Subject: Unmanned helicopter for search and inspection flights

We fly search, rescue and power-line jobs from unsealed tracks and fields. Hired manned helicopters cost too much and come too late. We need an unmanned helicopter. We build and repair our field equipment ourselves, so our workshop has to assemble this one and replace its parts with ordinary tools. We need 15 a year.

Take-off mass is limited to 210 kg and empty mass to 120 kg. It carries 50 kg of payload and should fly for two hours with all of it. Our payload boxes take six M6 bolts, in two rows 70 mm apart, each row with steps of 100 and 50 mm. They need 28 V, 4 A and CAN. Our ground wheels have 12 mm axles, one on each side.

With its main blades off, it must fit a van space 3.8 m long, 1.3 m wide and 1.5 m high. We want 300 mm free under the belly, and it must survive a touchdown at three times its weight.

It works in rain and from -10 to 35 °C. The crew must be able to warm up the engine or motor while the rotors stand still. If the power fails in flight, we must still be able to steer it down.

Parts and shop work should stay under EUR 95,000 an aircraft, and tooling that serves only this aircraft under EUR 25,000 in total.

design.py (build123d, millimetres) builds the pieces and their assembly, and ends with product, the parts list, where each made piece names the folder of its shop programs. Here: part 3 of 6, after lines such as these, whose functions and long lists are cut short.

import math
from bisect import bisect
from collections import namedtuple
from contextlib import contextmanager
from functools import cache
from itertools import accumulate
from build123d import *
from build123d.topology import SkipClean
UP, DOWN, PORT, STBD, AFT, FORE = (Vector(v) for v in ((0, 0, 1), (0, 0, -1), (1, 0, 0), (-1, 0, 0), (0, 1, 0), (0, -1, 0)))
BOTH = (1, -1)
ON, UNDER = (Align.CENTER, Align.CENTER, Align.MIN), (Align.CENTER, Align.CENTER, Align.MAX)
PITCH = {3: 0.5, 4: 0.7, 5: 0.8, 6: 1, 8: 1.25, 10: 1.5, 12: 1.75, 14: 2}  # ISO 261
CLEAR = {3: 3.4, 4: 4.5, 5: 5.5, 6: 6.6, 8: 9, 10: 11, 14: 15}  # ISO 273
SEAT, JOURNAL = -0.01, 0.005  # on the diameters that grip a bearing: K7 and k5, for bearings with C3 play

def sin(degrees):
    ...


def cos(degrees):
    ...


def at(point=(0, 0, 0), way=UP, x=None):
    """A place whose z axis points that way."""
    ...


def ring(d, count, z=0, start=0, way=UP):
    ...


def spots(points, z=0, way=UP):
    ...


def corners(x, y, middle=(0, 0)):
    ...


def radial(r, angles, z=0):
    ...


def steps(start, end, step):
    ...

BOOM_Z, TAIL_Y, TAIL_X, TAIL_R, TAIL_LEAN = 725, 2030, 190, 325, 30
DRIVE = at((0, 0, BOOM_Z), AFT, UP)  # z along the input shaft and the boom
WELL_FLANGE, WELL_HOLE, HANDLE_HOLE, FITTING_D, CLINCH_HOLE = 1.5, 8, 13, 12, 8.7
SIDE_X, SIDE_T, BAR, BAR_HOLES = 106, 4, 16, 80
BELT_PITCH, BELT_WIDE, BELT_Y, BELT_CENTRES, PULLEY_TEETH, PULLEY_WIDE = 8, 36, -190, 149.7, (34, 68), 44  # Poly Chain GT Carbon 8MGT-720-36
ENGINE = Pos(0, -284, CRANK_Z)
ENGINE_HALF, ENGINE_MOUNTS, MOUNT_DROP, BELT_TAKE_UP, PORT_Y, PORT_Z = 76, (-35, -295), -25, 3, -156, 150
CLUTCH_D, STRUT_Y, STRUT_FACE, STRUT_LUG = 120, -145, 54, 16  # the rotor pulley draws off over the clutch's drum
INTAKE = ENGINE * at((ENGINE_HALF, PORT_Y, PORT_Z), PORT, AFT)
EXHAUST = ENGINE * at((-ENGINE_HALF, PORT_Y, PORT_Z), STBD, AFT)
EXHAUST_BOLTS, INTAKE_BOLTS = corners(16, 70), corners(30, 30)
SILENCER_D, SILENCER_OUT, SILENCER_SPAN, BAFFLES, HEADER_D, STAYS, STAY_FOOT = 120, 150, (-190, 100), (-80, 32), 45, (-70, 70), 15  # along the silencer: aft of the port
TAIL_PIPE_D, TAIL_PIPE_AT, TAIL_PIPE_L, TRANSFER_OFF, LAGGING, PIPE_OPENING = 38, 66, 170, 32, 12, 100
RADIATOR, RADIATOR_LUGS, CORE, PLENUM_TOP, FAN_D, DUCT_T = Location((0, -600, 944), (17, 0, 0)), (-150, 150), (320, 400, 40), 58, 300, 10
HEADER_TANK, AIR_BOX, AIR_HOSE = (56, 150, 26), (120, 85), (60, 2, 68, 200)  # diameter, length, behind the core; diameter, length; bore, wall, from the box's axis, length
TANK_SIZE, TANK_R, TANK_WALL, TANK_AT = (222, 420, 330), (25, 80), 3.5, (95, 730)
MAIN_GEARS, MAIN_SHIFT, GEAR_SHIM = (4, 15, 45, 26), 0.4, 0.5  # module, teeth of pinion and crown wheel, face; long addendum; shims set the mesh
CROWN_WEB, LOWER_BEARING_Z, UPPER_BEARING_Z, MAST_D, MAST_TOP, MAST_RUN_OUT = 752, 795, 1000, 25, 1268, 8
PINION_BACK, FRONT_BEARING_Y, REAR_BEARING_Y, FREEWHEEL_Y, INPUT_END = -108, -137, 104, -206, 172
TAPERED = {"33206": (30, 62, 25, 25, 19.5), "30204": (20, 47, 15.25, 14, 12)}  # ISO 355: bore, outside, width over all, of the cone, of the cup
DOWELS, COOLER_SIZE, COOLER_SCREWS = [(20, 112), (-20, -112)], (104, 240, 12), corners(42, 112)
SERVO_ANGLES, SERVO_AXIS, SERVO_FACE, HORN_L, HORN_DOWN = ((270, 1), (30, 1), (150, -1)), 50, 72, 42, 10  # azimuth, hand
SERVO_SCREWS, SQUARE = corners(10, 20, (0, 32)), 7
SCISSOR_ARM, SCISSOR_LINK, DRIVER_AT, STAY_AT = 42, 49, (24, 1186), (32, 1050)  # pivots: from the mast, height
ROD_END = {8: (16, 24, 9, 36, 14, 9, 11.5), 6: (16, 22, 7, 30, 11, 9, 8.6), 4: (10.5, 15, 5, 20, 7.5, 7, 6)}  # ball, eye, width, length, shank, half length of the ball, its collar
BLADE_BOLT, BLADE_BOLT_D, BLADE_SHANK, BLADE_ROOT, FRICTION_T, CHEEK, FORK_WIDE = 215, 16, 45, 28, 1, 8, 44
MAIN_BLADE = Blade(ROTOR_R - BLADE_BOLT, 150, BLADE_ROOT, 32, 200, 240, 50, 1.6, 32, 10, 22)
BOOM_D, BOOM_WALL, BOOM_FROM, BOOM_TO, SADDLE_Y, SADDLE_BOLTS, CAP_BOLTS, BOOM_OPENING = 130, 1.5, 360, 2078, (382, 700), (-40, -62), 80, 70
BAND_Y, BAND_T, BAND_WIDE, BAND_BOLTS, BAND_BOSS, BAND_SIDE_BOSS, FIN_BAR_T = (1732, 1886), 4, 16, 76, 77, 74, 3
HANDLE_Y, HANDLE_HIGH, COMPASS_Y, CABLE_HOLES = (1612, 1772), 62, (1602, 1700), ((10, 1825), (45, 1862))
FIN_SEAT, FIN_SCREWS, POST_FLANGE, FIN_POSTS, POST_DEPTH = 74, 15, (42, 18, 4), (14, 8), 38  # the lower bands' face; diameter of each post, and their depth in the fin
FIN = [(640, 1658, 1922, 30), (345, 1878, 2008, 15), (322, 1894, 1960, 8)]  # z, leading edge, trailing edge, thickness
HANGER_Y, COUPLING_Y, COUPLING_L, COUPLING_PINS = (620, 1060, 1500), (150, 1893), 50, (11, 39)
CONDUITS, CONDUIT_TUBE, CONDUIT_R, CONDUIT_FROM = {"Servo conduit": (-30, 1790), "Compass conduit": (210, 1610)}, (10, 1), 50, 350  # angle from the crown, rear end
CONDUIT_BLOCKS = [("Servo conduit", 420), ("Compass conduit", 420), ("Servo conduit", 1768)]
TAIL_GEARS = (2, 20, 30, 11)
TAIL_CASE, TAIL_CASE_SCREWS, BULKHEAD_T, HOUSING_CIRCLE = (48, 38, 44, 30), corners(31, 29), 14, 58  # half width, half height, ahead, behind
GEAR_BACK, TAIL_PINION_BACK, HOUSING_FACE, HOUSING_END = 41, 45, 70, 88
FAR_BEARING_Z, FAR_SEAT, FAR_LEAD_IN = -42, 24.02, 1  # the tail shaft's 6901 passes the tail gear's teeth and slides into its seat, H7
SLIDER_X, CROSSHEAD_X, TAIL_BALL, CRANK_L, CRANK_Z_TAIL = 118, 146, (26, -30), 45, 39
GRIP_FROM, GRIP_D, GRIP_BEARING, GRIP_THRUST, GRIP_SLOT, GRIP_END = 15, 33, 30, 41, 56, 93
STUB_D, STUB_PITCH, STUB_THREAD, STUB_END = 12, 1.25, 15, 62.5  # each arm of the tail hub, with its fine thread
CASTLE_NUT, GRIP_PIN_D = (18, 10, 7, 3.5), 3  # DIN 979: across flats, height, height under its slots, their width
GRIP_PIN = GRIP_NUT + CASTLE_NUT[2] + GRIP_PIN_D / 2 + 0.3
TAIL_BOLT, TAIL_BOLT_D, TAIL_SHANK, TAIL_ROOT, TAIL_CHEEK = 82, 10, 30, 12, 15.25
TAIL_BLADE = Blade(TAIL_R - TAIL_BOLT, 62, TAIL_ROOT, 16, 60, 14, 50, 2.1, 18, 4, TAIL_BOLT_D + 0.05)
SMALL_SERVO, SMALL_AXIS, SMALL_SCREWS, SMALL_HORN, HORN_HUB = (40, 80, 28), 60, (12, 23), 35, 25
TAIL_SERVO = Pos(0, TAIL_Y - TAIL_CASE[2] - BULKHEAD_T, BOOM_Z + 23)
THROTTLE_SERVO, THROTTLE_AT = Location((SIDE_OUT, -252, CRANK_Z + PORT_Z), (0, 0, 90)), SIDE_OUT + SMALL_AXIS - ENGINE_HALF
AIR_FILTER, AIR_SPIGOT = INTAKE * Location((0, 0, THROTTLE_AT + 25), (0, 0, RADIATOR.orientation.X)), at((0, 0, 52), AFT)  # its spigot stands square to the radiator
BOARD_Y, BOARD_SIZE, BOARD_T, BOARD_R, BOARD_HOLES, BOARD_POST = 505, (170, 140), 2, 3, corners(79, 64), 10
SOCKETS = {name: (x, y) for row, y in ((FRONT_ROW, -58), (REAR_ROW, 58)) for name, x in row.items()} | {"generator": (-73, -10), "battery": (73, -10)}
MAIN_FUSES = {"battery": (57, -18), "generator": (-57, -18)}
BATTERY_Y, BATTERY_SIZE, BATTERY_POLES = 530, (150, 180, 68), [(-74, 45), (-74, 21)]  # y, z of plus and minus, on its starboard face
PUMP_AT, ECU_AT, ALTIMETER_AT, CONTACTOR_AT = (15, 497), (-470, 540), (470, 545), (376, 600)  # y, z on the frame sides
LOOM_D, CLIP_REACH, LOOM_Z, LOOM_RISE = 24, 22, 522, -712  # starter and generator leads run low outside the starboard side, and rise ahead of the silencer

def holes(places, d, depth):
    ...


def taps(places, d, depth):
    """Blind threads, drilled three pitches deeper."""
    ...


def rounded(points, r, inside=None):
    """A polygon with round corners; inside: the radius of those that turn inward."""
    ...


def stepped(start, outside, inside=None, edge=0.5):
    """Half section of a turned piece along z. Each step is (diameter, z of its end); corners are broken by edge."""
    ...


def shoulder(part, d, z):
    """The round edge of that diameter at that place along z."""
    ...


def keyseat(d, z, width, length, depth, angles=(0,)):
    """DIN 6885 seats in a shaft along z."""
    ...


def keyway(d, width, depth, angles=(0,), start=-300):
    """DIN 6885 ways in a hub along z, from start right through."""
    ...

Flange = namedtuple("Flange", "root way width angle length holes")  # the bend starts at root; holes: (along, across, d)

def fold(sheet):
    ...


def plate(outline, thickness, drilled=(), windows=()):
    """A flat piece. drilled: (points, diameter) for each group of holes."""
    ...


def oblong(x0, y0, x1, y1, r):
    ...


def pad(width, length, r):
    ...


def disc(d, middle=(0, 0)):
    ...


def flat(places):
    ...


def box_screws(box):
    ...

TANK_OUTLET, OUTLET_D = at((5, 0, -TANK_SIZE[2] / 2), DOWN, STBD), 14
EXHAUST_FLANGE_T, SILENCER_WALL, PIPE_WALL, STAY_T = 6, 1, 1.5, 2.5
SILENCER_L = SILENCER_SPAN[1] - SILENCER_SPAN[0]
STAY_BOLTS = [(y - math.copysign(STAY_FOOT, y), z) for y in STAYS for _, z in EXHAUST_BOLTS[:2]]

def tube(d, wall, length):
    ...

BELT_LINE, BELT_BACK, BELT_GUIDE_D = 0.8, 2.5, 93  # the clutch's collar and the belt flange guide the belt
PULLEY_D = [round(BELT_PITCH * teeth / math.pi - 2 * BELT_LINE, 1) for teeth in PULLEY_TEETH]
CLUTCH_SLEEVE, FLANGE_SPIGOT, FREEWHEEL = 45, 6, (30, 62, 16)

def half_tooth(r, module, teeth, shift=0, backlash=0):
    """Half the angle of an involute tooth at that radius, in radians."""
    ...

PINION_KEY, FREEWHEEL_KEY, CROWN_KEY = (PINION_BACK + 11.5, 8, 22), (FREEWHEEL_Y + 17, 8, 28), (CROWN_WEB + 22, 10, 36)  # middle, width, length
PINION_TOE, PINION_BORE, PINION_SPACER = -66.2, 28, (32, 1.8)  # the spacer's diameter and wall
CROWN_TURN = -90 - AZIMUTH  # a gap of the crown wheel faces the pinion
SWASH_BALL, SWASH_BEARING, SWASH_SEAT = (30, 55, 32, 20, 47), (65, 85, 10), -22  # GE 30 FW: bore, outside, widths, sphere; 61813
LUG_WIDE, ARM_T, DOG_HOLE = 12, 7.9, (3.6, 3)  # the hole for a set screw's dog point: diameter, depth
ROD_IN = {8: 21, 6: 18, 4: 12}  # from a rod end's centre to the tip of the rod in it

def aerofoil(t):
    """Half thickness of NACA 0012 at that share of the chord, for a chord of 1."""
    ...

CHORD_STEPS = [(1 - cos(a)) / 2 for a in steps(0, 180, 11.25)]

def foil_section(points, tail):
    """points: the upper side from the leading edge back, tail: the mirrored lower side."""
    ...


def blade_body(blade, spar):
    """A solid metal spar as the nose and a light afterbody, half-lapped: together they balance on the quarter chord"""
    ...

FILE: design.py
def make_main_blade():
    return blade_body(MAIN_BLADE, spar=True)


def make_main_afterbody():
    return blade_body(MAIN_BLADE, spar=False)


def make_blade_bush():
    """Its ends centre the friction washers, and stay clear of the cheeks"""
    half = (BLADE_ROOT + FRICTION_T) / 2
    with BuildPart() as bush:
        revolve(stepped(-half, [(MAIN_BLADE.hole + 0.04, half)], [(BLADE_BOLT_D + 0.05, half)], 0.3), Axis.Z)
    return bush.part


def friction_washer():
    """Between the blade's root and each cheek"""
    return plate(disc(FORK_WIDE), FRICTION_T, [([(0, 0)], MAIN_BLADE.hole + 0.3)])


def make_friction_washer():
    return fold(friction_washer())


# ================================================================ boom and tail
BOOM_BORE = BOOM_D - 2 * BOOM_WALL
BULKHEAD_D = BOOM_BORE - 0.5  # passes the drawn tube's smallest bore
BULKHEAD_Y = TAIL_Y - TAIL_CASE[2] - BULKHEAD_T / 2
BULKHEAD_SCREWS, END_SCREWS, END_LIP = (60, 180, 300), (30, 150, 270), (12, 9)  # from the crown; length and wall of the end cap's lip


def round_boom(y, angles):
    return [DRIVE * place for place in radial(BOOM_D / 2, angles, y)]


def boom_cable_holes():
    return [round_boom(y, [angle])[0] for angle, y in CABLE_HOLES]


def in_conduit(angle, y):
    """x outward"""
    return DRIVE * Rot(0, 0, angle) * Pos(CONDUIT_R, 0, y)


def conduit_screws():
    return [round_boom(y, [CONDUITS[name][0]])[0] for name, y in CONDUIT_BLOCKS]


def make_boom():
    """z aft, x up, y to port"""
    local = DRIVE.inverse()
    with BuildPart() as boom:
        with Locations((0, 0, BOOM_FROM)):
            add(tube(BOOM_D, BOOM_WALL, BOOM_TO - BOOM_FROM))
        holes(radial(BOOM_D / 2, [90], TAIL_Y), BOOM_OPENING, 20)
        holes(radial(BOOM_D / 2, [0], TAIL_SERVO.position.Y - SMALL_AXIS), 18, 5)
        holes(radial(BOOM_D / 2, BULKHEAD_SCREWS, BULKHEAD_Y), CLEAR[5], 5)
        holes([local * place for place in conduit_screws()], CLEAR[4], 5)
        holes(radial(BOOM_D / 2, END_SCREWS, BOOM_TO - END_LIP[0] / 2), 3.2, 5)
        holes([p for y in HANDLE_Y for p in radial(BOOM_D / 2, [0], y)], HANDLE_HOLE, 5)
        holes([p for y in COMPASS_Y for p in radial(BOOM_D / 2, [180], y)], WELL_HOLE, 5)
        holes([local * place for place in boom_cable_holes()] + radial(BOOM_D / 2, [180], sum(COMPASS_Y) / 2), 10, 5)
    return boom.part


def make_boom_saddle():
    with BuildPart() as saddle:
        with BuildSketch():
            add(oblong(-SIDE_X, -74, SIDE_X, -0.5, 2))
            Circle(BOOM_D / 2, mode=Mode.SUBTRACT)
            with Locations((66, -52), (-66, -52)):
                Circle(12, mode=Mode.SUBTRACT)
        extrude(amount=9, both=True)
        taps([at((side * CAP_BOLTS, -0.5, 0), AFT) for side in BOTH], 8, 19)
        taps([at((side * SIDE_X, z, 0), PORT * side) for side in BOTH for z in SADDLE_BOLTS], 8, 15)
    return saddle.part


def half_ring(thick, width, bolts, ear, screw, boss=None, threads=()):
    """Half a clamp round the boom; y from the split. boss: width and height; threads: x and size of the holes in it"""
    with BuildPart() as half:
        with BuildSketch() as outline:
            Circle(BOOM_D / 2 + thick)
            RectangleRounded(2 * (bolts + screw + 1), 2 * ear, 2)
            if boss:
                RectangleRounded(boss[0], 2 * boss[1], 2)
                for turn in (45, -45):
                    RectangleRounded(14, 2 * BAND_SIDE_BOSS, 2, rotation=turn)
            fillet(outline.vertices().filter_by(lambda v: abs(math.hypot(v.X, v.Y) - BOOM_D / 2 - thick) < 0.01 and abs(v.Y) > 1), 2.1)
            Circle(BOOM_D / 2, mode=Mode.SUBTRACT)
            with Locations((0, 0.5)):
                Rectangle(3 * BOOM_D, BOOM_D, align=(Align.CENTER, Align.MAX), mode=Mode.SUBTRACT)
        extrude(amount=width / 2, both=True)
        holes([at((side * bolts, ear, 0), AFT) for side in BOTH], CLEAR[screw], ear)
        for x, d in threads:
            holes([at((x, boss[1], 0), AFT)], d, boss[1] - BOOM_D / 2 + 4)
        if boss:
            holes(radial(BAND_SIDE_BOSS, (45, 135)), 5, BAND_SIDE_BOSS - BOOM_D / 2 + 2)
    return half.part


def make_boom_cap():
    return half_ring(7, 18, CAP_BOLTS, 20, 8)


def make_boom_band():
    return half_ring(BAND_T, BAND_WIDE, BAND_BOLTS, 8, 5, (14, BAND_BOSS), [(0, 6)])


def make_fin_band():
    """The lower half, with a wide seat for a post of the fin"""
    return half_ring(BAND_T, BAND_WIDE, BAND_BOLTS, 8, 5, (POST_FLANGE[0], FIN_SEAT), [(side * FIN_SCREWS, 5) for side in BOTH])


POST_Z = BOOM_Z - FIN_SEAT - FIN_BAR_T
POST_SCREWS = [(side * FIN_SCREWS, y) for y in BAND_Y for side in BOTH]


def post_flange():
    return pad(*POST_FLANGE[:2], 8)


def fin_post(d):
    """z down from the fin bar. Its flange takes the fin's side load into two screws, across the boom"""
    thick = POST_FLANGE[2]
    with BuildPart() as post:
        extrude(post_flange(), thick, dir=UP)
        revolve(stepped(1, [(d, POST_Z - FIN[0][0] + POST_DEPTH)]), Axis.Z)
        fillet(shoulder(post, d, thick), 1.5)
        holes(spots([(side * FIN_SCREWS, 0) for side in BOTH], thick), CLEAR[5], thick)
    return post.part


def make_front_fin_post():
    return fin_post(FIN_POSTS[0])


def make_rear_fin_post():
    return fin_post(FIN_POSTS[1])


def fin_bar():
    """Ties the two lower bands together over the fin"""
    with BuildSketch() as outline:
        add([oblong(-7, BAND_Y[0], 7, BAND_Y[1], 1), *(Pos(0, y) * post_flange() for y in BAND_Y)])
        fillet(outline.vertices().filter_by(lambda v: abs(abs(v.X) - 7) < 0.01), 4)
    return plate(outline.sketch, FIN_BAR_T, [(POST_SCREWS, CLEAR[5])])


def make_fin_bar():
    return fold(fin_bar())


def make_fin():
    def sections(rows, inset=0):
        return [foil_section(*([Vector(side * ((thick - 2 * inset) * aerofoil(t) / 0.12 + (0.2 if inset else 0.7) * t), lead + inset + (trail - lead - 18 * inset) * t, z)
                                for t in CHORD_STEPS] for side in BOTH)) for z, lead, trail, thick in rows]

    def row(z):
        share = (FIN[0][0] - z) / (FIN[0][0] - FIN[1][0])
        return [a + (b - a) * share for a, b in zip(*FIN[:2])]

    with BuildPart() as fin:
        add(Solid.make_loft(sections([FIN[0], row(FIN[2][0] - 8)]), ruled=True))
        with Locations(Location((0, FIN[1][2], FIN[1][0]), (11, 0, 0))):
            Box(60, 400, 60, align=UNDER, mode=Mode.SUBTRACT)
        add(Solid.make_loft(sections([row(FIN[0][0] - POST_DEPTH - 6), row(FIN[2][0] - 8.5)], 3), ruled=True), mode=Mode.SUBTRACT)
        for y, d in zip(BAND_Y, FIN_POSTS):
            holes([at((0, y, FIN[0][0]))], d + 0.2, POST_DEPTH + 1)
    return fin.part


def make_handle():
    """Steers the aircraft on its ground wheels; its origin lies on the boom's crown"""
    half = (HANDLE_Y[1] - HANDLE_Y[0]) / 2
    with BuildPart() as handle:
        with BuildSketch(Plane.YZ):
            add(oblong(-half - 11, -30, half + 11, HANDLE_HIGH, 24))
            with Locations((0, WELL_FLANGE)):
                Rectangle(4 * half, 60, align=(Align.CENTER, Align.MAX), mode=Mode.SUBTRACT)
            add(oblong(11 - half, -20, half - 11, HANDLE_HIGH - 12, 14), mode=Mode.SUBTRACT)
        extrude(amount=9, both=True)
        holes(spots([(0, end * half) for end in BOTH], HANDLE_HIGH), 11, HANDLE_HIGH - WELL_FLANGE - 6)
        holes(spots([(0, end * half) for end in BOTH], HANDLE_HIGH), CLEAR[6], HANDLE_HIGH)
    return handle.part


def make_boom_end():
    with BuildPart() as end:
        with BuildSketch(Plane.XZ):
            with BuildLine():
                r, bore, (lip, wall) = BOOM_D / 2, BOOM_BORE / 2 - 0.2, END_LIP
                Polyline((r, 0), (bore, 0), (bore, 0.8 - lip), (bore - 0.8, -lip), (bore - wall, -lip), (bore - wall, -1), (bore - 2.5, 0))
                EllipticalCenterArc((0, 0), bore - 2.5, 27, start_angle=0, arc_size=90)
                Line((0, 27), (0, 30))
                EllipticalCenterArc((0, 0), r, 30, start_angle=0, arc_size=90)
            make_face()
        revolve(axis=Axis.Z)
        holes(radial(r, END_SCREWS, -lip / 2), 2.2, wall + 3)
    return end.part


TAIL_TUBE = (COUPLING_Y[0] + COUPLING_L - 22, COUPLING_Y[1] + 22)
HANGER_RING = (120, 4)  # O-ring


def make_tail_drive_shaft():
    with BuildPart() as shaft:
        with Locations((0, 0, TAIL_TUBE[0])):
            add(tube(20, 2, TAIL_TUBE[1] - TAIL_TUBE[0]))
        holes([at((10, 0, y), PORT) for y in (COUPLING_Y[0] + COUPLING_PINS[1], COUPLING_Y[1] + COUPLING_PINS[0])], 5, 20)
    return shaft.part


def make_shaft_hanger():
    with BuildPart() as hanger:
        revolve(stepped(-5.5, [(BOOM_BORE - 1, -2.7), (BOOM_BORE - 6.8, 2.7), (BOOM_BORE - 1, 5.5)], [(33, -3.5), (36.92, 5.5)], 0.4), Axis.Z)
        holes(ring(76, 6, 5.5), 25, 11)
        holes([ring(2 * CONDUIT_R, 1, 5.5, angle)[0] for angle, _ in CONDUITS.values()], CONDUIT_TUBE[0] + 0.2, 11)
    return hanger.part


def make_servo_conduit():
    """Keeps the lead off the drive shaft, and the hangers from turning"""
    return tube(*CONDUIT_TUBE, CONDUITS["Servo conduit"][1] - CONDUIT_FROM)


def make_compass_conduit():
    return tube(*CONDUIT_TUBE, CONDUITS["Compass conduit"][1] - CONDUIT_FROM)


def make_conduit_block():
    """Bonded on a conduit and screwed to the boom's wall; x outward"""
    wall = BOOM_BORE / 2 - CONDUIT_R
    with BuildPart() as block:
        with BuildSketch():
            add(oblong(-9, -9, wall + 5, 9, 3))
            with Locations((-CONDUIT_R, 0)):
                Circle(BOOM_BORE / 2, mode=Mode.INTERSECT)
        extrude(amount=6, both=True)
        holes([at((0, 0, 6))], CONDUIT_TUBE[0] + 0.2, 12)
        holes([at((wall, 0, 0), PORT)], 4, wall)
    return block.part


def make_hanger_collar():
    """A turned seat for the bearing, bonded on the drawn tube"""
    with BuildPart() as collar:
        revolve(stepped(-8, [(25 + 2 * JOURNAL, 3.5), (28, 8)], [(20.2, 8)], 0.3), Axis.Z)
    return collar.part


def make_tail_case():
    """In TAIL_BOX: x aft, y up, z to port"""
    half, high, ahead, behind = TAIL_CASE
    with BuildPart() as case:
        with BuildSketch() as outline:
            with Locations(((behind - ahead) / 2, 0)):
                Rectangle(ahead + behind, 2 * high)
            chamfer(outline.vertices().group_by(Axis.X)[-1], 10)
        extrude(amount=half, both=True)
        holes([at((-ahead, 0, 0), STBD)], 66, ahead - 8)
        holes([at((0, 0, half))], 46, half + 34)
        holes([at((0, 0, half))], FAR_SEAT, half - FAR_BEARING_Z)
        chamfer(shoulder(case, FAR_SEAT, -34), FAR_LEAD_IN)
        holes([at((0, 0, half))], 20, half + 44)
        taps([at((-ahead, y, z), STBD) for z, y in TAIL_CASE_SCREWS], 5, 13)
        taps(ring(HOUSING_CIRCLE, 4, half, 45), 4, 12)
    return case.part


def make_tail_bulkhead():
    """In TAIL_INPUT: z forward from the tail rotor's shaft, x to port, y up"""
    face = TAIL_CASE[2]
    with BuildPart() as bulkhead:
        revolve(stepped(GEAR_BACK, [(65.97, face), (BULKHEAD_D, face + BULKHEAD_T), (42, face + 40)],
                        [(32 + SEAT, GEAR_BACK + 9), (24, face + 23), (26, face + 31), (32 + SEAT, face + 40)]), Axis.Z)
        holes(spots(TAIL_CASE_SCREWS, face + BULKHEAD_T), CLEAR[5], BULKHEAD_T)
        holes(spots([(side * SMALL_SCREWS[0], TAIL_SERVO.position.Z - BOOM_Z + SMALL_SCREWS[1]) for side in BOTH], face + BULKHEAD_T), CLEAR[4], BULKHEAD_T)
        taps(radial(BULKHEAD_D / 2, [90 - a for a in BULKHEAD_SCREWS], face + BULKHEAD_T / 2), 5, 12)
    return bulkhead.part


TAIL_GEAR_PIN, TAIL_PINION_PIN = GEAR_BACK - 8, TAIL_PINION_BACK - 7
TAIL_INPUT_END = TAIL_Y - COUPLING_Y[1] - COUPLING_L + 22
TAIL_CLIP = (TAIL_CASE[2] + 40, TAIL_CASE[2] + 41.1)  # groove for DIN 471 15 x 1
COUPLING_KEY = (TAIL_INPUT_END - 11, 5, 18)  # slides in the rear coupling, so the gearbox draws out aft and the boom may grow


def make_tail_input_shaft():
    with BuildPart() as shaft:
        revolve(stepped(18, [(15 + 2 * JOURNAL, TAIL_CLIP[0]), (14.3, TAIL_CLIP[1]), (15 + 2 * JOURNAL, TAIL_INPUT_END)], edge=0.3), Axis.Z)
        holes([at((0, 10, TAIL_GEAR_PIN), AFT)], 4, 20)
        keyseat(15 + 2 * JOURNAL, *COUPLING_KEY, 3 + JOURNAL)
    return shaft.part


def make_tail_housing():
    with BuildPart() as housing:
        revolve(stepped(TAIL_PINION_BACK, [(45.97, TAIL_CASE[0]), (HOUSING_CIRCLE + 10, HOUSING_FACE), (48, HOUSING_END)],
                        [(34, HOUSING_FACE - 1), (32 + SEAT, HOUSING_FACE + 9), (23, HOUSING_END - 7), (26, HOUSING_END)]), Axis.Z)
        holes(ring(HOUSING_CIRCLE, 4, HOUSING_FACE, 45), CLEAR[4], HOUSING_FACE)
    return housing.part


SLIDER_KEY, TAIL_HUB_HALF = (132, 3, 40), 11
TAIL_STUD = 18  # the shaft's M10 end, which stands two turns out of the hub's lock nut


def make_tail_shaft():
    shoulder = TAIL_X + TAIL_HUB_HALF - 1
    with BuildPart() as shaft:
        revolve(stepped(FAR_BEARING_Z, [(12 + JOURNAL, FAR_BEARING_Z + BEARINGS["6901"][2]), (14.8, 20), (15, TAIL_PINION_BACK), (19, HOUSING_FACE),
                                        (15 + JOURNAL, TAIL_X - TAIL_HUB_HALF), (12, shoulder), (10, shoulder + TAIL_STUD)]), Axis.Z)
        keyseat(15 + JOURNAL, *SLIDER_KEY, 1.8 + JOURNAL / 2)
        holes([at((0, 10, z), AFT) for z in (TAIL_PINION_PIN, TAIL_X)], 4, 20)
    return shaft.part


def make_tail_hub():
    """z along the blades, x along the shaft"""
    half = [(26, GRIP_FROM - 1), (14.6, GRIP_FROM), (STUB_D, STUB_END)]
    other = [(d, -z) for (d, _), (_, z) in zip(half[:0:-1], half[-2::-1])]
    with BuildPart() as hub:
        revolve(stepped(-half[-1][1], other + half, edge=0.3), Axis.Z)
        with Locations(*(Pos(side * (TAIL_HUB_HALF + 3), 0, 0) for side in BOTH)):
            Box(6, 30, 30, mode=Mode.SUBTRACT)
        holes([at((TAIL_HUB_HALF, 0, 0), PORT)], 12.02, 30)
        holes([at((0, 15, 0), AFT)], 4, 30)
        holes([at((0, STUB_D / 2, side * GRIP_PIN), AFT) for side in BOTH], GRIP_PIN_D, STUB_D)
    return hub.part


def make_tail_grip():
    """z out along the blade, -x toward the leading edge, y along the shaft"""
    bores = [(24 + SEAT, GRIP_FROM + 6), (21.2, GRIP_BEARING), (21 + SEAT, GRIP_BEARING + 5), (18, GRIP_BEARING + 6), (STUB_D + 1, GRIP_THRUST),
             (24.2, GRIP_END)]  # seats of the 6901 and the 6801; the outer bore guides the thrust bearing by its rim
    with BuildPart() as grip:
        revolve(stepped(GRIP_FROM, [(GRIP_D, GRIP_END)], bores, 0.3), Axis.Z)
        with Locations((0, 0, GRIP_SLOT)):
            Box(GRIP_D, TAIL_ROOT, GRIP_END, align=ON, mode=Mode.SUBTRACT)
        with Locations(*(Pos(0, side * (TAIL_CHEEK + 3), TAIL_BOLT - 10) for side in BOTH)):
            Box(GRIP_D, 6, 30, align=ON, mode=Mode.SUBTRACT)
        holes([at((0, GRIP_D, TAIL_BOLT), AFT)], TAIL_BLADE.hole, 2 * GRIP_D)
        holes([at((-GRIP_D / 2, 0, TAIL_BALL[0]), STBD)], 4, 9)
    return grip.part


def make_tail_blade():
    return blade_body(TAIL_BLADE, spar=True)


def make_tail_afterbody():
    return blade_body(TAIL_BLADE, spar=False)


SLIDER_RING, SLEEVE_GROOVE, RING_CLIP = (-5.5, 7), (SLIDER_X - 4.2, SLIDER_X - 3.5), (33.7, 1.3)  # from, to; from, to; diameter, width


def make_slider_sleeve():
    with BuildPart() as sleeve:
        revolve(stepped(SLIDER_X - 7, [(20 + JOURNAL, SLEEVE_GROOVE[0]), (19.2, SLEEVE_GROOVE[1]), (20 + JOURNAL, SLIDER_X + 3.5), (23, CROSSHEAD_X - 4), (21.06, CROSSHEAD_X + 4)],
                        [(15.05, CROSSHEAD_X + 4)], 0.3), Axis.Z)
        keyway(15, 3.05, 1.4)
    return sleeve.part


def make_crosshead():
    x, face = TAIL_BALL[0], -TAIL_BALL[1] - ROD_END[4][5]
    half = [(x + 6, -face), (x + 6, 11 - face), (16, 4), (8, 15)]
    with BuildPart() as head:
        extrude(rounded([(x - 7, -face), *half, *((-a, -b) for a, b in [(x - 7, -face), *half])], 3.5, 6), 4, both=True)
        holes([at((0, 0, 4))], 21, 8)
        taps([at((side * x, -side * face, 0), FORE * side) for side in BOTH], 4, 9)
    return head.part


def make_slider_ring():
    """Its lip pushes the bearing outward, a retaining ring draws it back"""
    with BuildPart() as outer:
        with BuildSketch(Plane.XY.offset(SLIDER_RING[0])) as outline:
            Circle(20)
            RectangleRounded(12, CRANK_Z_TAIL - ROD_END[4][5], 2, align=(Align.CENTER, Align.MIN))
            fillet(outline.vertices().filter_by(lambda v: 15 < v.Y < 20), 3.5)
        extrude(amount=SLIDER_RING[1] - SLIDER_RING[0])
        holes([at((0, 0, SLIDER_RING[1]))], 32 + SEAT, SLIDER_RING[1] + 3.5)
        holes([at((0, 0, SLIDER_RING[1]))], 28, SLIDER_RING[1] - SLIDER_RING[0])
        holes([at((0, 0, 3.5), DOWN)], *RING_CLIP)
        taps([at((0, CRANK_Z_TAIL - ROD_END[4][5], 0), AFT)], 4, 11)
    return outer.part


CRANK_T, CRANK_EYE = 5.9, ROD_END[4][1] - 0.04


def make_bellcrank():
    """x aft to the slider, y inboard to the pushrod"""
    with BuildPart() as crank:
        with BuildSketch() as outline:
            for turn in (0, 90):
                with Locations(Rot(0, 0, turn) * Pos(CRANK_L / 2, 0)):
                    SlotCenterToCenter(CRANK_L, 13)
            with Locations((CRANK_L, 0)):
                Circle(10)
            fillet(outline.vertices().filter_by(lambda v: 1 < v.X < CRANK_L and 1 < abs(v.Y) < 8 and (v.X > 30 or v.Y > 0)), 3.5)
        extrude(amount=CRANK_T / 2, both=True)
        holes(spots([(0, 0)], 3), 8.05, 6)
        holes(spots([(CRANK_L, 0)], 3), CRANK_EYE, 6)
        holes(spots([(0, CRANK_L)], 3), 4, 6)
    return crank.part


BRACKET_T = 3


def crank_bracket():
    """On the tail housing's flange, in TAIL_BOX"""
    top = CRANK_Z_TAIL - 3 - 2 * BRACKET_T
    with BuildSketch() as base:
        add(rounded([(-CRANK_L - 11, top + 5), (-CRANK_L - 11, 10), (-30, -28), (-14, -28), (-14, 27), (-CRANK_L + 14, 27), (-CRANK_L + 11, top + 5)], 3))
        with Locations((0, top)):
            Rectangle(200, 20, align=(Align.CENTER, Align.MIN), mode=Mode.SUBTRACT)
        Circle(24.3, mode=Mode.SUBTRACT)
    shelf = Flange((-CRANK_L, top), (0, 1), 22, 90, SLIDER_X - HOUSING_FACE - 2 * BRACKET_T + 10, [(SLIDER_X - HOUSING_FACE - 2 * BRACKET_T, 0, CLEAR[5])])
    return plate(base.sketch, BRACKET_T, [(flat(ring(HOUSING_CIRCLE, 4, 0, 45))[1:3], CLEAR[4])])._replace(flanges=[shelf])


def make_crank_bracket():
    return fold(crank_bracket())


def make_power_board():
    with BuildPart() as board:
        extrude(pad(*BOARD_SIZE, BOARD_R), BOARD_T, dir=UP)
        holes(spots(BOARD_HOLES, BOARD_T), 3.2, BOARD_T)
        holes(spots(MAIN_FUSES.values(), BOARD_T), 2.4, BOARD_T)  # pegs of the fuse holders
        holes(spots([(SOCKETS["fan"][0] + side * 8, SOCKETS["fan"][1] - 3) for side in BOTH], BOARD_T), 3, BOARD_T)  # and of the fan's socket
    return board.part


# ================================================================ standard parts and bought units
CAP_HEAD = {3: (5.5, 2.5), 4: (7, 3), 5: (8.5, 4), 6: (10, 5), 8: (13, 6), 10: (16, 8), 14: (21, 12)}  # ISO 4762: head, key
BUTTON_HEAD = {4: (7.6, 2.2, 2.5), 5: (9.5, 2.75, 3), 8: (14, 4.4, 5)}  # ISO 7380: head, height, key
LOCK_NUT = {5: (8, 6.2), 6: (10, 7), 8: (13, 9.4), 10: (16, 11.4)}  # ISO 7040: across flats, height
WASHER = {5: (5.3, 10, 1), 6: (6.4, 12, 1.6), 8: (8.4, 16, 1.6), 10: (10.5, 20, 2)}  # ISO 7089: bore, outside, thickness
SPRING_WASHER = {8: (8.2, 16, 0.9, 1), 12: (13, 29, 3, 3.3)}  # DIN 2093 A 16, DIN 6796: bore, outside, thickness, height as fitted; free they are 1.25 and 3.95 high
SHOULDER = {6: (5, 10, 10, 4.5, 3), 8: (6, 11, 13, 5.5, 4), 10: (8, 13, 16, 7, 5), 16: (12, 18, 24, 11, 8)}  # ISO 7379: thread, its length, head, its height, key
BEARINGS = {"6002": (15, 32, 9), "6205": (25, 52, 15), "6206": (30, 62, 16), "6207": (35, 72, 17),
            "6801": (12, 21, 5), "6805": (25, 37, 7), "61804": (20, 32, 7), "6901": (12, 24, 6), "6905": (25, 42, 9), "61813": SWASH_BEARING}


def turned(start, outside, inside=None, edge=0.3):
    with BuildPart() as part:
        revolve(stepped(start, outside, inside, edge), Axis.Z)
    return part.part


def bush(bore, d, length, start=0):
    return turned(start, [(d, start + length)], [(bore, start + length)])


def hexagon(across_flats, z0, z1, mode=Mode.ADD):
    with BuildSketch(Plane.XY.offset(z0)) as section:
        RegularPolygon(across_flats / 2, 6, major_radius=False)
    extrude(section.sketch, z1 - z0, dir=UP, mode=mode)


def cap_screw(d, length):
    head, key = CAP_HEAD[d]
    with BuildPart() as screw:
        revolve(stepped(-length, [(d, 0), (head, d)], edge=0.3), Axis.Z)
        hexagon(key, 0.45 * d, d, Mode.SUBTRACT)
    return screw.part


def button_screw(d, length):
    head, high, key = BUTTON_HEAD[d]
    with BuildPart() as screw:
        Cylinder(d / 2, length, align=UNDER)
        Cone(head / 2, 0.65 * key, high, align=ON)
        hexagon(key, 0.4 * high, high, Mode.SUBTRACT)
    return screw.part


def nut(d, across_flats, high):
    with BuildPart() as part:
        hexagon(across_flats, 0, high)
        holes([at((0, 0, high))], d, high)
    return part.part


def lock_nut(d):
    return nut(d, *LOCK_NUT[d])


def spring_washer(d):
    """Conical, as the nut squeezes it; its rim lies on z = 0"""
    bore, outside, thick, high = SPRING_WASHER[d]
    r, rim, land = bore / 2, outside / 2, (outside - bore) / 6
    with BuildPart() as part:
        with BuildSketch(Plane.XZ):
            Polygon((r, high - thick), (rim - land, 0), (rim, 0), (rim, thick), (r + land, high), (r, high), align=None)
        revolve(axis=Axis.Z)
    return part.part


def tapping_screw():
    return turned(-9.5, [(2.9, 0), (5.5, 2.4)])


def shoulder_screw(d, shank):
    thread, length, head, high, key = SHOULDER[d]
    with BuildPart() as screw:
        revolve(stepped(-length, [(thread, 0), (d - 0.02, shank), (head, shank + high)], edge=0.2), Axis.Z)
        hexagon(key, shank + 0.45 * high, shank + high, Mode.SUBTRACT)
    return screw.part


def dog_screw():
    """z from its tip"""
    with BuildPart() as screw:
        revolve(stepped(0, [(3.5, 2.75), (5, 10)], edge=0.2), Axis.Z)
        hexagon(2.5, 7, 10, Mode.SUBTRACT)
    return screw.part


def castle_nut():
    across_flats, high, under, slot = CASTLE_NUT
    with BuildPart() as part:
        add(nut(STUB_D, across_flats, high))
        with Locations(*(Rot(0, 0, a) * Pos(0, 0, under) for a in (30, 90, 150))):
            Box(2 * across_flats, slot, high - under, align=ON, mode=Mode.SUBTRACT)
    return part.part


def inner_ring(name, corner=0.3):
    bore, d, width = BEARINGS[name]
    return turned(0, [(bore + 0.32 * (d - bore), width)], [(bore, width)], corner)


def outer_ring(name):
    bore, d, width = BEARINGS[name]
    return bush(bore + 0.32 * (d - bore) + 0.6, d, width)


def locating_ring(name, inner):
    """A ring of a bearing whose balls alone hold a shaft lengthwise. The row of balls is drawn as a bead in the outer ring"""
    bore, d, width = BEARINGS[name]
    with BuildPart() as part:
        add(inner_ring(name) if inner else outer_ring(name))
        with Locations((0, 0, width / 2)):
            Torus((bore + d) / 4, 0.14 * (d - bore) + 0.1 * inner, mode=Mode.SUBTRACT if inner else Mode.ADD)
    return part.part


def tapered_ring(name, inner):
    """Cone or cup of a tapered roller bearing, z from the cone's back face. The rollers are drawn as part of the cone"""
    bore, d, width, cone, cup = TAPERED[name]
    r, rise = bore / 2, (d - bore) / 2

    def raceway(z):
        return r + rise * (0.58 + 0.26 * (width - z) / cup) - 0.03 * inner, z

    with BuildPart() as part:
        with BuildSketch(Plane.XZ):
            if inner:
                Polygon((r, 0), (r + 0.46 * rise, 0), (r + 0.46 * rise, 1), raceway(width - cup), raceway(cone - 2), (r + 0.3 * rise, cone - 1), (r + 0.3 * rise, cone), (r, cone), align=None)
            else:
                Polygon(raceway(width - cup), (d / 2, width - cup), (d / 2, width), raceway(width), align=None)
        revolve(axis=Axis.Z)
    return part.part


def key(width, high, length):
    with BuildPart() as part:
        with BuildSketch():
            SlotOverall(length, width)
        extrude(amount=high)
    return part.part


def circlip(bore, d, thick):
    with BuildPart() as clip:
        add(turned(0, [(d, thick)], [(bore, thick)], 0))
        Box(d, 8, 3 * thick, align=(Align.MIN, Align.CENTER, Align.CENTER), mode=Mode.SUBTRACT)
    return clip.part


def o_ring(bore, cord):
    with BuildPart() as part:
        Torus((bore + cord) / 2, cord / 2)
    return part.part


def pivot_ball(d):
    """z along its screw"""
    ball, *_, half, collar = ROD_END[d]
    with BuildPart() as part:
        Sphere(ball / 2)
        Cylinder(collar / 2, 2 * half)
        Cylinder(d / 2 + 0.02, 2 * half, mode=Mode.SUBTRACT)
    return part.part


def rod_end(d):
    """z along its rod, x along its screw"""
    ball, eye, width, length, shank, *_ = ROD_END[d]
    with BuildPart() as part:
        Cylinder(eye / 2, width, rotation=(0, 90, 0))
        with Locations((0, 0, eye / 2 - 1.5)):
            Cone(width / 2 - 0.2, shank / 2, 5, align=ON)
        with Locations((0, 0, eye / 2 + 3.5)):
            Cylinder(shank / 2, length - eye / 2 - 3.5, align=ON)
        Sphere(ball / 2 + 0.05, rotation=(0, 90, 0), mode=Mode.SUBTRACT)
        holes([at((0, 0, length))], d, length - ROD_IN[d] + 1)
    return part.part


def ball_seat(d, width, sphere):
    with BuildPart() as part:
        add(bush(0.7 * sphere, d, width, -width / 2))
        Sphere(sphere / 2 + 0.05, mode=Mode.SUBTRACT)
    return part.part


def swash_ball():
    bore, _, width, _, sphere = SWASH_BALL
    with BuildPart() as part:
        Sphere(sphere / 2)
        Cylinder(sphere, width, mode=Mode.INTERSECT)
        Cylinder(bore / 2, width, mode=Mode.SUBTRACT)
    return part.part

def bevel_gear(module, teeth, mate, face, bore, hub, back, nose, gap_at, drive, front=None, shift=0):
    """Its cone's apex at the origin, its hub toward +z."""
    cone = math.degrees(math.atan2(teeth, mate))
    heel, outward = Vector(module * teeth / 2, 0, module * mate / 2), Vector(cos(cone), 0, -sin(cone))
    toe, spur = 1 - face / heel.length, teeth / cos(cone)
    tip, rim, lip = (heel + outward * module * (shift + high) for high in (1, -2.6 if teeth > mate else -1.7, -1.4))
    lip *= toe
    front = front or lip.Z
    profile = [tip * toe, tip, rim, (hub / 2, 0, rim.Z), (hub / 2, 0, back - 2), (nose / 2, 0, back - 1), (nose / 2, 0, back), (bore / 2 + 0.4, 0, back),
               (bore / 2, 0, back - 0.4), (bore / 2, 0, front), *([(lip.X - 3, 0, front)] if front != lip.Z else []), lip]
    flank = [(r, math.pi / spur - half_tooth(r, module, spur, shift, 0.08 * module))
             for r in steps(module * (spur / 2 + shift - 1.25), module * (spur / 2 + shift + 1.25), module * 0.6)]
    gap = [heel + outward * (r * math.cos(a) - module * spur / 2) + AFT * side * r * math.sin(a) for side in BOTH for r, a in flank[::side]]
    ends = [[p * k for p in gap] for k in (toe - 0.05, 1.05)]
    flanks = [[ends[0][k - 1], ends[0][k], ends[1][k], ends[1][k - 1]] for k in range(len(gap))]
    cutter = Solid(Shell([Face(Wire.make_polygon(points)) for points in ends + flanks]))
    with BuildPart() as gear:
        revolve(Face(Wire.make_polygon(profile)), Axis.Z)
        drive()
        add([cutter.rotate(Axis.Z, gap_at + 360 * k / teeth) for k in range(teeth)], mode=Mode.SUBTRACT, clean=False)
    return gear.part


def main_pinion():
    """Its keyways end under the heel, where its rim is thick"""
    module, teeth, mate, face = MAIN_GEARS
    return bevel_gear(module, teeth, mate, face, PINION_BORE, 44, -PINION_BACK, 40, 180 / teeth,
                      lambda: keyway(PINION_BORE, 8, 3.3, (0, 180), -PINION_KEY[0] - PINION_KEY[2] / 2 - 1), -PINION_TOE, MAIN_SHIFT)


def crown_wheel():
    module, mate, teeth, face = MAIN_GEARS
    return bevel_gear(module, teeth, mate, face, 35, 58, LOWER_BEARING_Z - GEAR_SHIM - BOOM_Z, 45, CROWN_TURN,
                      lambda: keyway(35, 10, 3.3, (0, 180)), CROWN_WEB - BOOM_Z, -MAIN_SHIFT)


def tail_gear(driving):
    module, small, large, face = TAIL_GEARS
    teeth, back, pin, gap_at = ((large, small), GEAR_BACK, TAIL_GEAR_PIN, 0) if driving else ((small, large), TAIL_PINION_BACK, TAIL_PINION_PIN, 90 - TAIL_LEAN + 180 / small)
    return bevel_gear(module, *teeth, face, 15, 30, back, 20, gap_at, lambda: holes([at((0, 20, pin), AFT)], 4, 40))


def freewheel():
    with BuildPart() as part:
        add(bush(*FREEWHEEL))
        keyway(FREEWHEEL[0], 8, 2)
        with Locations((FREEWHEEL[1] / 2, 0, 0)):
            Box(4.2, 6, 3 * FREEWHEEL[2], mode=Mode.SUBTRACT)
    return part.part


def coupling(rear_bore, keyed=False):
    with BuildPart() as part:
        revolve(stepped(0, [(40, 21), (36, 29), (40, COUPLING_L - 1), (rear_bore + 5, COUPLING_L)], [(20, 23), (12, 27), (rear_bore, COUPLING_L)]), Axis.Z)
        holes([at((20, 0, z), PORT) for z in COUPLING_PINS[:2 - keyed]], 5, 40)
        if keyed:
            keyway(rear_bore, COUPLING_KEY[1] + 0.03, 2.3, [90], 27)
    return part.part


def belt():
    """In CRANK, x toward the large pulley."""
    with BuildPart() as part:
        with BuildSketch():
            for grow, mode in ((BELT_BACK, Mode.ADD), (0.02, Mode.SUBTRACT)):
                small, large = (d / 2 + grow for d in PULLEY_D)
                lean = (large - small) / BELT_CENTRES
                ends = [(x - r * lean, r * math.sqrt(1 - lean ** 2)) for x, r in ((0, small), (BELT_CENTRES, large))]
                add([disc(2 * small), disc(2 * large, (BELT_CENTRES, 0))], mode=mode)
                Polygon(*((x, -y) for x, y in ends), *ends[::-1], align=None, mode=mode)
        extrude(amount=BELT_WIDE / 2, both=True)
    return part.part


COOLER_NIPPLES = [at((COOLER_SIZE[0] / 2 + 10, y, -7), PORT) for y in (-30, 50)]


def oil_cooler():
    """A cold plate in the engine's water circuit; z up, its top at the gear case's floor"""
    with BuildPart() as part:
        extrude(pad(*COOLER_SIZE[:2], 4), COOLER_SIZE[2], dir=DOWN)
        with Locations(*COOLER_NIPPLES):
            Cylinder(4, 12, align=UNDER)
        holes(spots(COOLER_SCREWS), CLEAR[6], COOLER_SIZE[2])
    return part.part


CYLINDERS_Y, PLUG_TOP = [PORT_Y + end * 64 for end in BOTH], 300
ENGINE_SPIGOTS, RADIATOR_SPIGOTS = [at((0, -320, 215), FORE), at((60, -365, 50), FORE)], spots([(0, -185), (60, -185)], -25, DOWN)
ENGINE_TAPS = [(at((side * ENGINE_HALF, y, MOUNT_DROP), PORT * side), 10) for side in BOTH for y in ENGINE_MOUNTS]
COOLER_SPIGOTS = [at((62, -20, z), AFT) for z in (97, 82)]
ENGINE_TAPS += [(ENGINE.inverse() * port * Pos(p), d) for port, bolts, d in ((EXHAUST, EXHAUST_BOLTS + STAY_BOLTS, 8), (INTAKE, INTAKE_BOLTS, 6)) for p in bolts]


def engine():
    with BuildPart() as part:
        extrude(Plane.XZ * oblong(-ENGINE_HALF, -58, ENGINE_HALF, 72, 14), 330, dir=FORE)
        extrude(Pos(0, PORT_Y, 60) * pad(2 * ENGINE_HALF, 268, 48), 178, dir=UP)
        with Locations(*(Pos(0, y, 238) for y in CYLINDERS_Y)):
            Cone(60, 50, 26, align=ON)
            Cylinder(9, PLUG_TOP - 238, align=ON)
        with Locations(at((0, -330, 0), FORE)):
            Cone(56, 50, 55, align=ON)
        with Locations(at((0, -300, 102), FORE)):
            Cylinder(32, 110, align=ON)
        with Locations(*ENGINE_SPIGOTS):
            Cylinder(12, 40, align=UNDER)
        with Locations(*COOLER_SPIGOTS):
            Cylinder(4, 25, align=UNDER)
        holes([at(way=AFT)], 30.2, 40)
        holes([ENGINE.inverse() * port for port in (INTAKE, EXHAUST)], 42, 40)
        for place, d in ENGINE_TAPS:
            holes([place], d, 22)
    return part.part


def lagging():
    """In EXHAUST: wound round the silencer, and round the tail pipe out through the hatch"""
    start, pipe_from = at((SILENCER_SPAN[0], 0, SILENCER_OUT), PORT), Pos(TAIL_PIPE_AT, 0, SILENCER_OUT)
    with BuildPart() as part:
        for grow, mode in ((LAGGING, Mode.ADD), (0, Mode.SUBTRACT)):
            with Locations(start * Pos(0, 0, -grow)):
                Cylinder(SILENCER_D / 2 + grow, SILENCER_L + 2 * grow, align=ON, mode=mode)
            with Locations(pipe_from):
                Cylinder(TAIL_PIPE_D / 2 + grow, SILENCER_D / 2 + TAIL_PIPE_L - 30 - grow, align=ON, mode=mode)
        Cylinder(HEADER_D / 2, SILENCER_OUT, align=ON, mode=Mode.SUBTRACT)
        with Locations(*(Pos(y - math.copysign(STAY_T / 2, y), 0, 0) for y in STAYS)):
            Box(STAY_T + 1, 2 * SILENCER_D, SILENCER_OUT - 20, align=ON, mode=Mode.SUBTRACT)
    return part.part


PULLEY_ON_CRANK = BELT_Y - PULLEY_WIDE / 2 - ENGINE.position.Y
SLEEVE_END = PULLEY_ON_CRANK + PULLEY_WIDE - FLANGE_SPIGOT


def clutch():
    with BuildPart() as part:
        revolve(stepped(8, [(CLUTCH_D, PULLEY_ON_CRANK - 14), (BELT_GUIDE_D, PULLEY_ON_CRANK), (CLUTCH_SLEEVE, SLEEVE_END)]), Axis.Z)
        with Locations((CLUTCH_SLEEVE / 2, 0, (PULLEY_ON_CRANK + SLEEVE_END) / 2)):
            Box(7, 14, 36)
        holes([at((0, 0, 8), DOWN)], 30, 52)
        holes([Pos(0, 0, SLEEVE_END)], 10, 24)
    return part.part


def throttle_body():
    with BuildPart() as part:
        extrude(pad(76, 76, 8), 8, dir=UP)
        Cylinder(27, THROTTLE_AT + 45, align=ON)
        holes([at((0, 0, THROTTLE_AT + 45))], 42, 200)
        holes([at((0, 27, THROTTLE_AT), AFT)], 12.1, 52)
        holes(spots(INTAKE_BOLTS, 8), CLEAR[6], 8)
    return part.part


def air_filter():
    """A closed box that breathes through its spigot"""
    (d, long), (bore, wall, start, _) = AIR_BOX, AIR_HOSE
    with BuildPart() as part:
        revolve(stepped(0, [(62, 20), (d, long)], edge=2), Axis.Z)
        with Locations(AIR_SPIGOT):
            Cylinder(bore / 2, start + 22, align=ON)
            Cylinder(bore / 2 - wall, start + 22, align=ON, mode=Mode.SUBTRACT)
        revolve(stepped(0, [(54, 22), (d - 20, long - 3)], edge=0), Axis.Z, mode=Mode.SUBTRACT)
    return part.part


def output_shaft(inside, square, vane=0):
    """z from its shoulder; a square end with a tapped hole"""
    with BuildPart() as part:
        Cylinder(6, inside, align=UNDER)
        Box(SQUARE, SQUARE, square, align=ON)
        holes([at((0, 0, square))], 4, 12)
        if vane:
            with Locations((0, 0, -SMALL_SERVO[2] - 1)):
                Cylinder(vane / 2, 1.5, rotation=(90, 0, 40))
    return part.part


SERVO_OUTPUT = at((0, -2, SERVO_AXIS), FORE, PORT)
SERVO_TAPS = spots(SERVO_SCREWS, 0, DOWN)
SMALL_OUTPUT = Pos(0, -SMALL_AXIS, SMALL_SERVO[2] + 1)
SMALL_TAPS = [at((side * SMALL_SCREWS[0], 0, SMALL_SCREWS[1]), AFT) for side in BOTH]


def servo_case():
    with BuildPart() as part:
        extrude(Plane.XZ * oblong(-17, 0, 17, 90, 3), 100, dir=AFT)
        with Locations(at((0, 100, 20), AFT)):
            Cylinder(7, 12, align=ON)
        holes([SERVO_OUTPUT], 12.1, 14)
        holes(SERVO_TAPS, 5, 12)
    return part.part


def small_servo_case():
    wide, long, high = SMALL_SERVO
    with BuildPart() as part:
        extrude(oblong(-wide / 2, -long, wide / 2, 0, 3), high, dir=UP)
        holes([SMALL_OUTPUT], 12.1, 13)
        holes(SMALL_TAPS, 4, 10)
    return part.part


RADIATOR_TAPS = [at((side * SIDE_X, y, -14), PORT * side) for side in BOTH for y in RADIATOR_LUGS]
FAN, FAN_SOCKET = Pos(0, 0, PLENUM_TOP - 6), at((130, CORE[1] / 2, 20), AFT)


def radiator():
    """The fan blows down through a plenum that covers the whole core"""
    wide, long, deep = CORE
    with BuildPart() as part:
        extrude(pad(wide, long, 10), PLENUM_TOP, dir=UP)
        extrude(Pos(0, 0, deep) * pad(wide - 4, long - 4, 8), PLENUM_TOP - deep - 2, dir=UP, mode=Mode.SUBTRACT)
        with Locations(FAN * Pos(0, 0, 4)):
            Cylinder(FAN_D / 2 + 4, 30, align=ON)
            Cylinder(FAN_D / 2 + 1, 30, align=ON, mode=Mode.SUBTRACT)
        with Locations((0, 0, deep)):
            Cylinder(20, FAN.position.Z + 20 - deep, align=ON)
        with BuildSketch(Plane(FAN * Pos(0, 0, 32))):  # finger guard
            for r in range(FAN_D // 2 - 8, 10, -10):
                Circle(r)
                Circle(r - 2, mode=Mode.SUBTRACT)
            for turn in (45, 135):
                Rectangle(FAN_D + 4, 4, rotation=turn)
        extrude(amount=2)
        with Locations(*(Pos(side * (SIDE_X - 7), y, 0) for side in BOTH for y in RADIATOR_LUGS)):
            Box(14, 24, 26, align=UNDER)
        with Locations(at((0, long / 2 + HEADER_TANK[2], HEADER_TANK[0] / 2), PORT)):
            Cylinder(HEADER_TANK[0] / 2, HEADER_TANK[1])
        with Locations(*RADIATOR_SPIGOTS):
            Cylinder(12, 25, align=UNDER)
        holes(RADIATOR_TAPS, 6, 14)
    return part.part


def fan():
    with BuildPart() as part:
        Cylinder(40, 30, align=ON)
        with Locations(*(Rot(0, 0, 360 * k / 7) * Location((FAN_D / 4 + 17, 0, 15), (25, 0, 0)) for k in range(7))):
            Box(FAN_D / 2 - 38, 52, 2)
        holes([at(way=DOWN)], 40.2, 20.2)
    return part.part


SOCKET_HIGH = 8


def avionics_box(box):
    _, (wide, long, high) = box
    with BuildPart() as part:
        extrude(pad(wide + 34, long, 5), 3, dir=UP)
        extrude(pad(wide, long - 2, 4), high, dir=UP)
        with Locations(*(Pos(k * wide / 4, 0, high) for k in (-1, 0, 1))):
            Cylinder(6, SOCKET_HIGH, align=ON)
        holes(spots(box_screws((0, box[1])), 3), CLEAR[4], 3)
    return part.part


def tapped_box(size, screws, d):
    """Stands on its tapped face"""
    with BuildPart() as part:
        extrude(pad(*size[:2], 5), size[2], dir=UP)
        holes(spots(screws, 0, DOWN), d, 10)
    return part.part


PUMP_SCREWS, ECU_SCREWS, ALTIMETER_TAPS, CONTACTOR_TAPS = [(15, 0), (-15, 0)], corners(25, 25), corners(25, 20), [(0, 30), (0, -30)]
SURGE_TANK, SURGE_AXIS, SURGE_DOME, ELBOW = (72, 200), 48, (TANK_AT[0] - PUMP_AT[0], 49), (20, 19)  # diameter, length; from the frame; aft, up; reach, drop
PUMP_NIPPLES = {"port": at((*SURGE_DOME, SURGE_AXIS + 25), UP), "starboard": at((*SURGE_DOME, SURGE_AXIS - 25), DOWN), "vent": at((SURGE_DOME[0] + 25, SURGE_DOME[1] + 4, SURGE_AXIS), PORT),
                "filling": at((SURGE_TANK[1] / 2 + 15, 18, SURGE_AXIS), PORT), "engine": at((-SURGE_TANK[1] / 2 - 15, 0, SURGE_AXIS), STBD)}


def fuel_pump():
    """It lies in a surge tank below both tanks, which keep it full. x aft, y up"""
    with BuildPart() as part:
        add(tapped_box((50, 24, 14), PUMP_SCREWS, 5))
        with Locations(at((0, 0, SURGE_AXIS), PORT)):
            Cylinder(SURGE_TANK[0] / 2, SURGE_TANK[1])
        with Locations(at((SURGE_DOME[0], 0, SURGE_AXIS), AFT)):
            Cylinder(14, SURGE_DOME[1] + 10, align=ON)
        with Locations(*PUMP_NIPPLES.values()):
            Cylinder(4, 18, align=UNDER)
    return part.part


def tank_outlet():
    """z out of the tank, x along its hose"""
    with BuildPart() as part:
        add(turned(-TANK_WALL - 1, [(OUTLET_D, 0), (22, 3), (11, ELBOW[1] + 6)]))
        with Locations(at((0, 0, ELBOW[1]), PORT)):
            Cylinder(4, ELBOW[0], align=ON)
    return part.part


def battery():
    with BuildPart() as part:
        extrude(pad(*BATTERY_SIZE[:2], 4), BATTERY_SIZE[2], dir=UP)
        fillet(part.edges().group_by(Axis.Z)[-1] + part.edges().group_by(Axis.Z)[0], 3.5)
        with Locations(*(at((-BATTERY_SIZE[0] / 2, *pole), STBD) for pole in BATTERY_POLES)):
            Cylinder(9, SOCKET_HIGH, align=ON)
    return part.part


def loom_clip():
    """z along its screw, x toward its loop"""
    with BuildPart() as part:
        with BuildSketch(Plane.XZ):
            with Locations((CLIP_REACH, LOOM_D / 2 + 2)):
                Circle(LOOM_D / 2 + 2)
                Circle(LOOM_D / 2, mode=Mode.SUBTRACT)
            Polygon((-8, 0), (CLIP_REACH, 0), (CLIP_REACH - 3, 2), (-8, 2), align=None)
        extrude(amount=7.5, both=True)
        holes([at((0, 0, 2))], CLEAR[5], 2)
    return part.part


def compass():
    half = (COMPASS_Y[1] - COMPASS_Y[0]) / 2
    with BuildPart() as part:
        extrude(pad(30, 2 * half + 22, 10), 10, dir=UP)
        holes(spots([(0, half), (0, -half)], 10), 8, 6)
        holes(spots([(0, half), (0, -half)], 10), CLEAR[4], 10)
    return part.part


def position_lamp():
    with BuildPart() as part:
        with BuildSketch():
            Ellipse(36, 16)
            split(bisect_by=Plane.XZ, keep=Keep.TOP)
        revolve(axis=Axis.X)
        Box(80, 40, 20, align=UNDER, mode=Mode.SUBTRACT)
        Cylinder(FITTING_D / 2, 14, align=UNDER)
    return part.part


def panel_socket():
    return turned(-14, [(FITTING_D, 0), (17, 3), (14, 11)])


def female(places, d, depth, left=False, pitch=None):
    return [{"male": False, "d": d, "pitch": pitch or PITCH[d], "from": p.position, "to": (p * Pos(0, 0, -depth)).position, **({"left": True} if left else {})} for p in places]


def male(d, length, pitch=None):
    return [{"male": True, "d": d, "pitch": pitch or PITCH[d], "from": [0, 0, 0], "to": [0, 0, -length]}]


# ================================================================ where each copy stands, what it moves with, and the order of assembly
# Screws without a lock nut go in with thread locker. Well nuts, grommets and O-rings are listed as pressed: they are rubber, squeezed in place
PLACES, BODIES, JOINS, JOINTS, LOOPS, STEPS = {}, {"frame": []}, [], [], [], [[]]


def copy(piece, place, on="frame", **joins):
    PLACES.setdefault(piece, []).append(place)
    name = f"{piece}-{len(PLACES[piece])}"
    BODIES.setdefault(on, []).append(name)
    JOINS.extend([name, other, how] for how, others in joins.items() for other in ([others] if isinstance(others, str) else others))
    return name


def step(names, way, travel):
    STEPS[-1].append({"put": names, "from": [round(v, 5) for v in way], "travel": travel} if STEPS[-1] else {"put": names})


def then(*moves):
    """The last step's way out goes on by those moves."""
    last = STEPS[-1][-1]
    last["path"] = [Vector(last.pop("from")) * last.pop("travel"), *moves]


def put(piece, place, travel=0, way=None, on="frame", **joins):
    """One copy. It comes from that way, or else from its own +z (-z if travel is negative)."""
    name = copy(piece, place, on, **joins)
    step([name], way or Plane(place).z_dir * math.copysign(1, travel), abs(travel))
    return name


def put_all(piece, places, travel, on="frame", **joins):
    """Several copies; those that come from the same side go in together."""
    sides = {}
    for place in places:
        sides.setdefault(tuple(round(v, 5) for v in Plane(place).z_dir * math.copysign(1, travel)), []).append(copy(piece, place, on, **joins))
    for way, names in sides.items():
        step(names, way, abs(travel))
    return [name for names in sides.values() for name in names]


@contextmanager
def group(name, way, travel):
    STEPS.append([])
    yield
    aside = STEPS.pop()
    STEPS[-1].append({"group": name, "steps": aside})
    step(["@" + name], way, travel)


def screws(d, length, places, on="frame", grip=None, kind="Screw"):
    """With grip: each has a lock nut that far under its head."""
    places = list(places)
    put_all(f"{kind} M{d}x{length}", places, length + 2, on)
    for place in places if grip else ():
        put(f"Lock nut M{d}", place * Pos(0, 0, -grip) * Rot(180, 0, 0), length - grip + 2, on=on)


def fitted_bolt(d, grip, head, on):
    """A shoulder screw whose ground shank fills the whole grip, with a washer and a lock nut."""
    thread, length, *_ = SHOULDER[d]
    under = head * at((0, 0, -grip), DOWN)
    put(f"Shoulder screw {d}x{grip:g}", under * Rot(180, 0, 0), grip + length + 2, on=on)
    put(f"Washer M{thread}", under, length + 2, on=on)
    put(f"Lock nut M{thread}", under * Pos(0, 0, WASHER[thread][2]), length + 2, on=on)


def blade_bolt(d, shank, grip, head, on, washers, lock):
    """The shoulder ends inside the far cheek, so the nut draws both cheeks onto the blade's root. washers: each piece and its height."""
    length, under = SHOULDER[d][1], head * at((0, 0, -grip), DOWN)
    put(f"Shoulder screw {d}x{shank}", head * Pos(0, 0, -shank), shank + length + 2, on=on)
    for piece, high in (*washers, (lock, 0)):
        put(piece, under, length + 2, on=on)
        under *= Pos(0, 0, high)


def within(place, places):
    return [place * p for p in places]


def bearing(name, place, travel, inner, outer):
    """inner, outer: the body of each ring and, if it is there already, the copy that it is pressed to."""
    rings = [copy(f"Bearing {name} {ring}", place, seat[0], **({"press": seat[1]} if seat[1:] else {})) for ring, seat in (("inner", inner), ("outer", outer))]
    step(rings, Plane(place).z_dir * math.copysign(1, travel), abs(travel))
    return rings


def joint(name, kind, on, moves, place, span=None, **words):
    JOINTS.append({"name": name, "type": kind, "on": on, "moves": moves, "at": place.position, "axis": Plane(place).z_dir, **({"range": span} if span else {}), **words})


def ball_loop(a, b, place):
    LOOPS.append({"between": [a, b], "type": "ball", "at": place.position})


def ball_end(d, ball, toward, on, link, travel, way=None, hand=""):
    """A rod end with its ball, whose z is the axis of its screw."""
    along, pin = (toward - ball.position).normalized(), Plane(ball).z_dir
    eye = copy(f"Rod end M{d}{hand}", at(ball.position, along, pin - along * pin.dot(along)), link)
    step([eye, copy(f"Rod end ball M{d}{hand}", ball, on)], way or -along, travel)


def link(name, d, rod, a, b, way, lengths, nuts=True, swing=40, hand="", travel=40):
    """A rod between two balls; a and b: (body, place of the ball). lengths: of the two screws; 0 if that end is there already. hand: of the thread at a."""
    (first, start), (second, end) = a, b
    along, centres = at(start.position, end.position - start.position), (end.position - start.position).length
    own = first if first == second else name
    with group(name, way, travel if lengths[1] else 200):
        put(rod, along if d > 4 else along * Pos(0, 0, centres / 2 + int(rod.rpartition("x")[2]) / 2), on=own)
        for z, turn, kind in ((ROD_END[d][3], 0, hand), (centres - ROD_END[d][3], 180, "")) if nuts else ():
            put(f"Thin nut M{d}{kind}", along * Location((0, 0, z), (turn, 0, 0)), -25, on=own)
        ball_end(d, start, end.position, first, own, 16, hand=hand)
        if lengths[1]:
            ball_end(d, end, start.position, second, own, 16)
    for (body, ball), length in zip((a, b), lengths):
        if length:
            screws(d, length, [ball * Pos(0, 0, ROD_END[d][5])], body)
    if first != second:
        joint(name, "ball", first, name, along, {"tilt": [-swing, swing], "lean": [-swing, swing], "turn": [-5, 5]})
        ball_loop(name, second, end)


def scissor(name, base, turn, pivot, ring_body, ball):
    """An arm and a link that keep a ring of the swashplate from turning on its base."""
    (r, z), tip_z = pivot, ball.position.Z
    tip_r = math.hypot(ball.position.X, ball.position.Y)
    reach, slope = math.hypot(tip_r - r, tip_z - z), math.degrees(math.atan2(tip_z - z, tip_r - r))
    lift = slope - math.copysign(math.degrees(math.acos((SCISSOR_ARM ** 2 + reach ** 2 - SCISSOR_LINK ** 2) / (2 * SCISSOR_ARM * reach))), slope)
    hinge = Rot(0, 0, turn) * at((r, -LUG_WIDE / 2, z), FORE, (cos(lift), 0, sin(lift)))
    knee = hinge * Pos(SCISSOR_ARM, 0, 0)
    centre = (knee * Pos(0, 0, -LUG_WIDE / 2)).position
    with group(name + " link", Plane(ball).z_dir, 40):
        put("Scissor link", at(ball.position, centre - ball.position, Plane(hinge).z_dir.cross(centre - ball.position)), on=name + " link")
        ball_end(6, ball, centre, ring_body, name + " link", 16)
    screws(6, 30, [ball * Pos(0, 0, ROD_END[6][5])], ring_body)
    with group(name + " arm", Plane(hinge).z_dir, 25):
        arm = put("Scissor arm", hinge * Pos(0, 0, 0.05), on=name + " arm")
        put_all("Arm bush", [eye * Pos(0, 0, 0.05) for eye in (hinge, knee)], 10, name + " arm", press=arm)
    then(Rot(0, 0, turn).x_axis.direction * 150)
    put("Shoulder screw 6x8", hinge, 22, on=base)
    put("Shoulder screw 6x8", knee, 22, on=name + " link")
    joint(name + " arm", "hinge", base, name + " arm", hinge, [-55, 55])
    joint(name + " knee", "hinge", name + " arm", name + " link", knee, [-75, 75])
    ball_loop(name + " link", ring_body, ball)
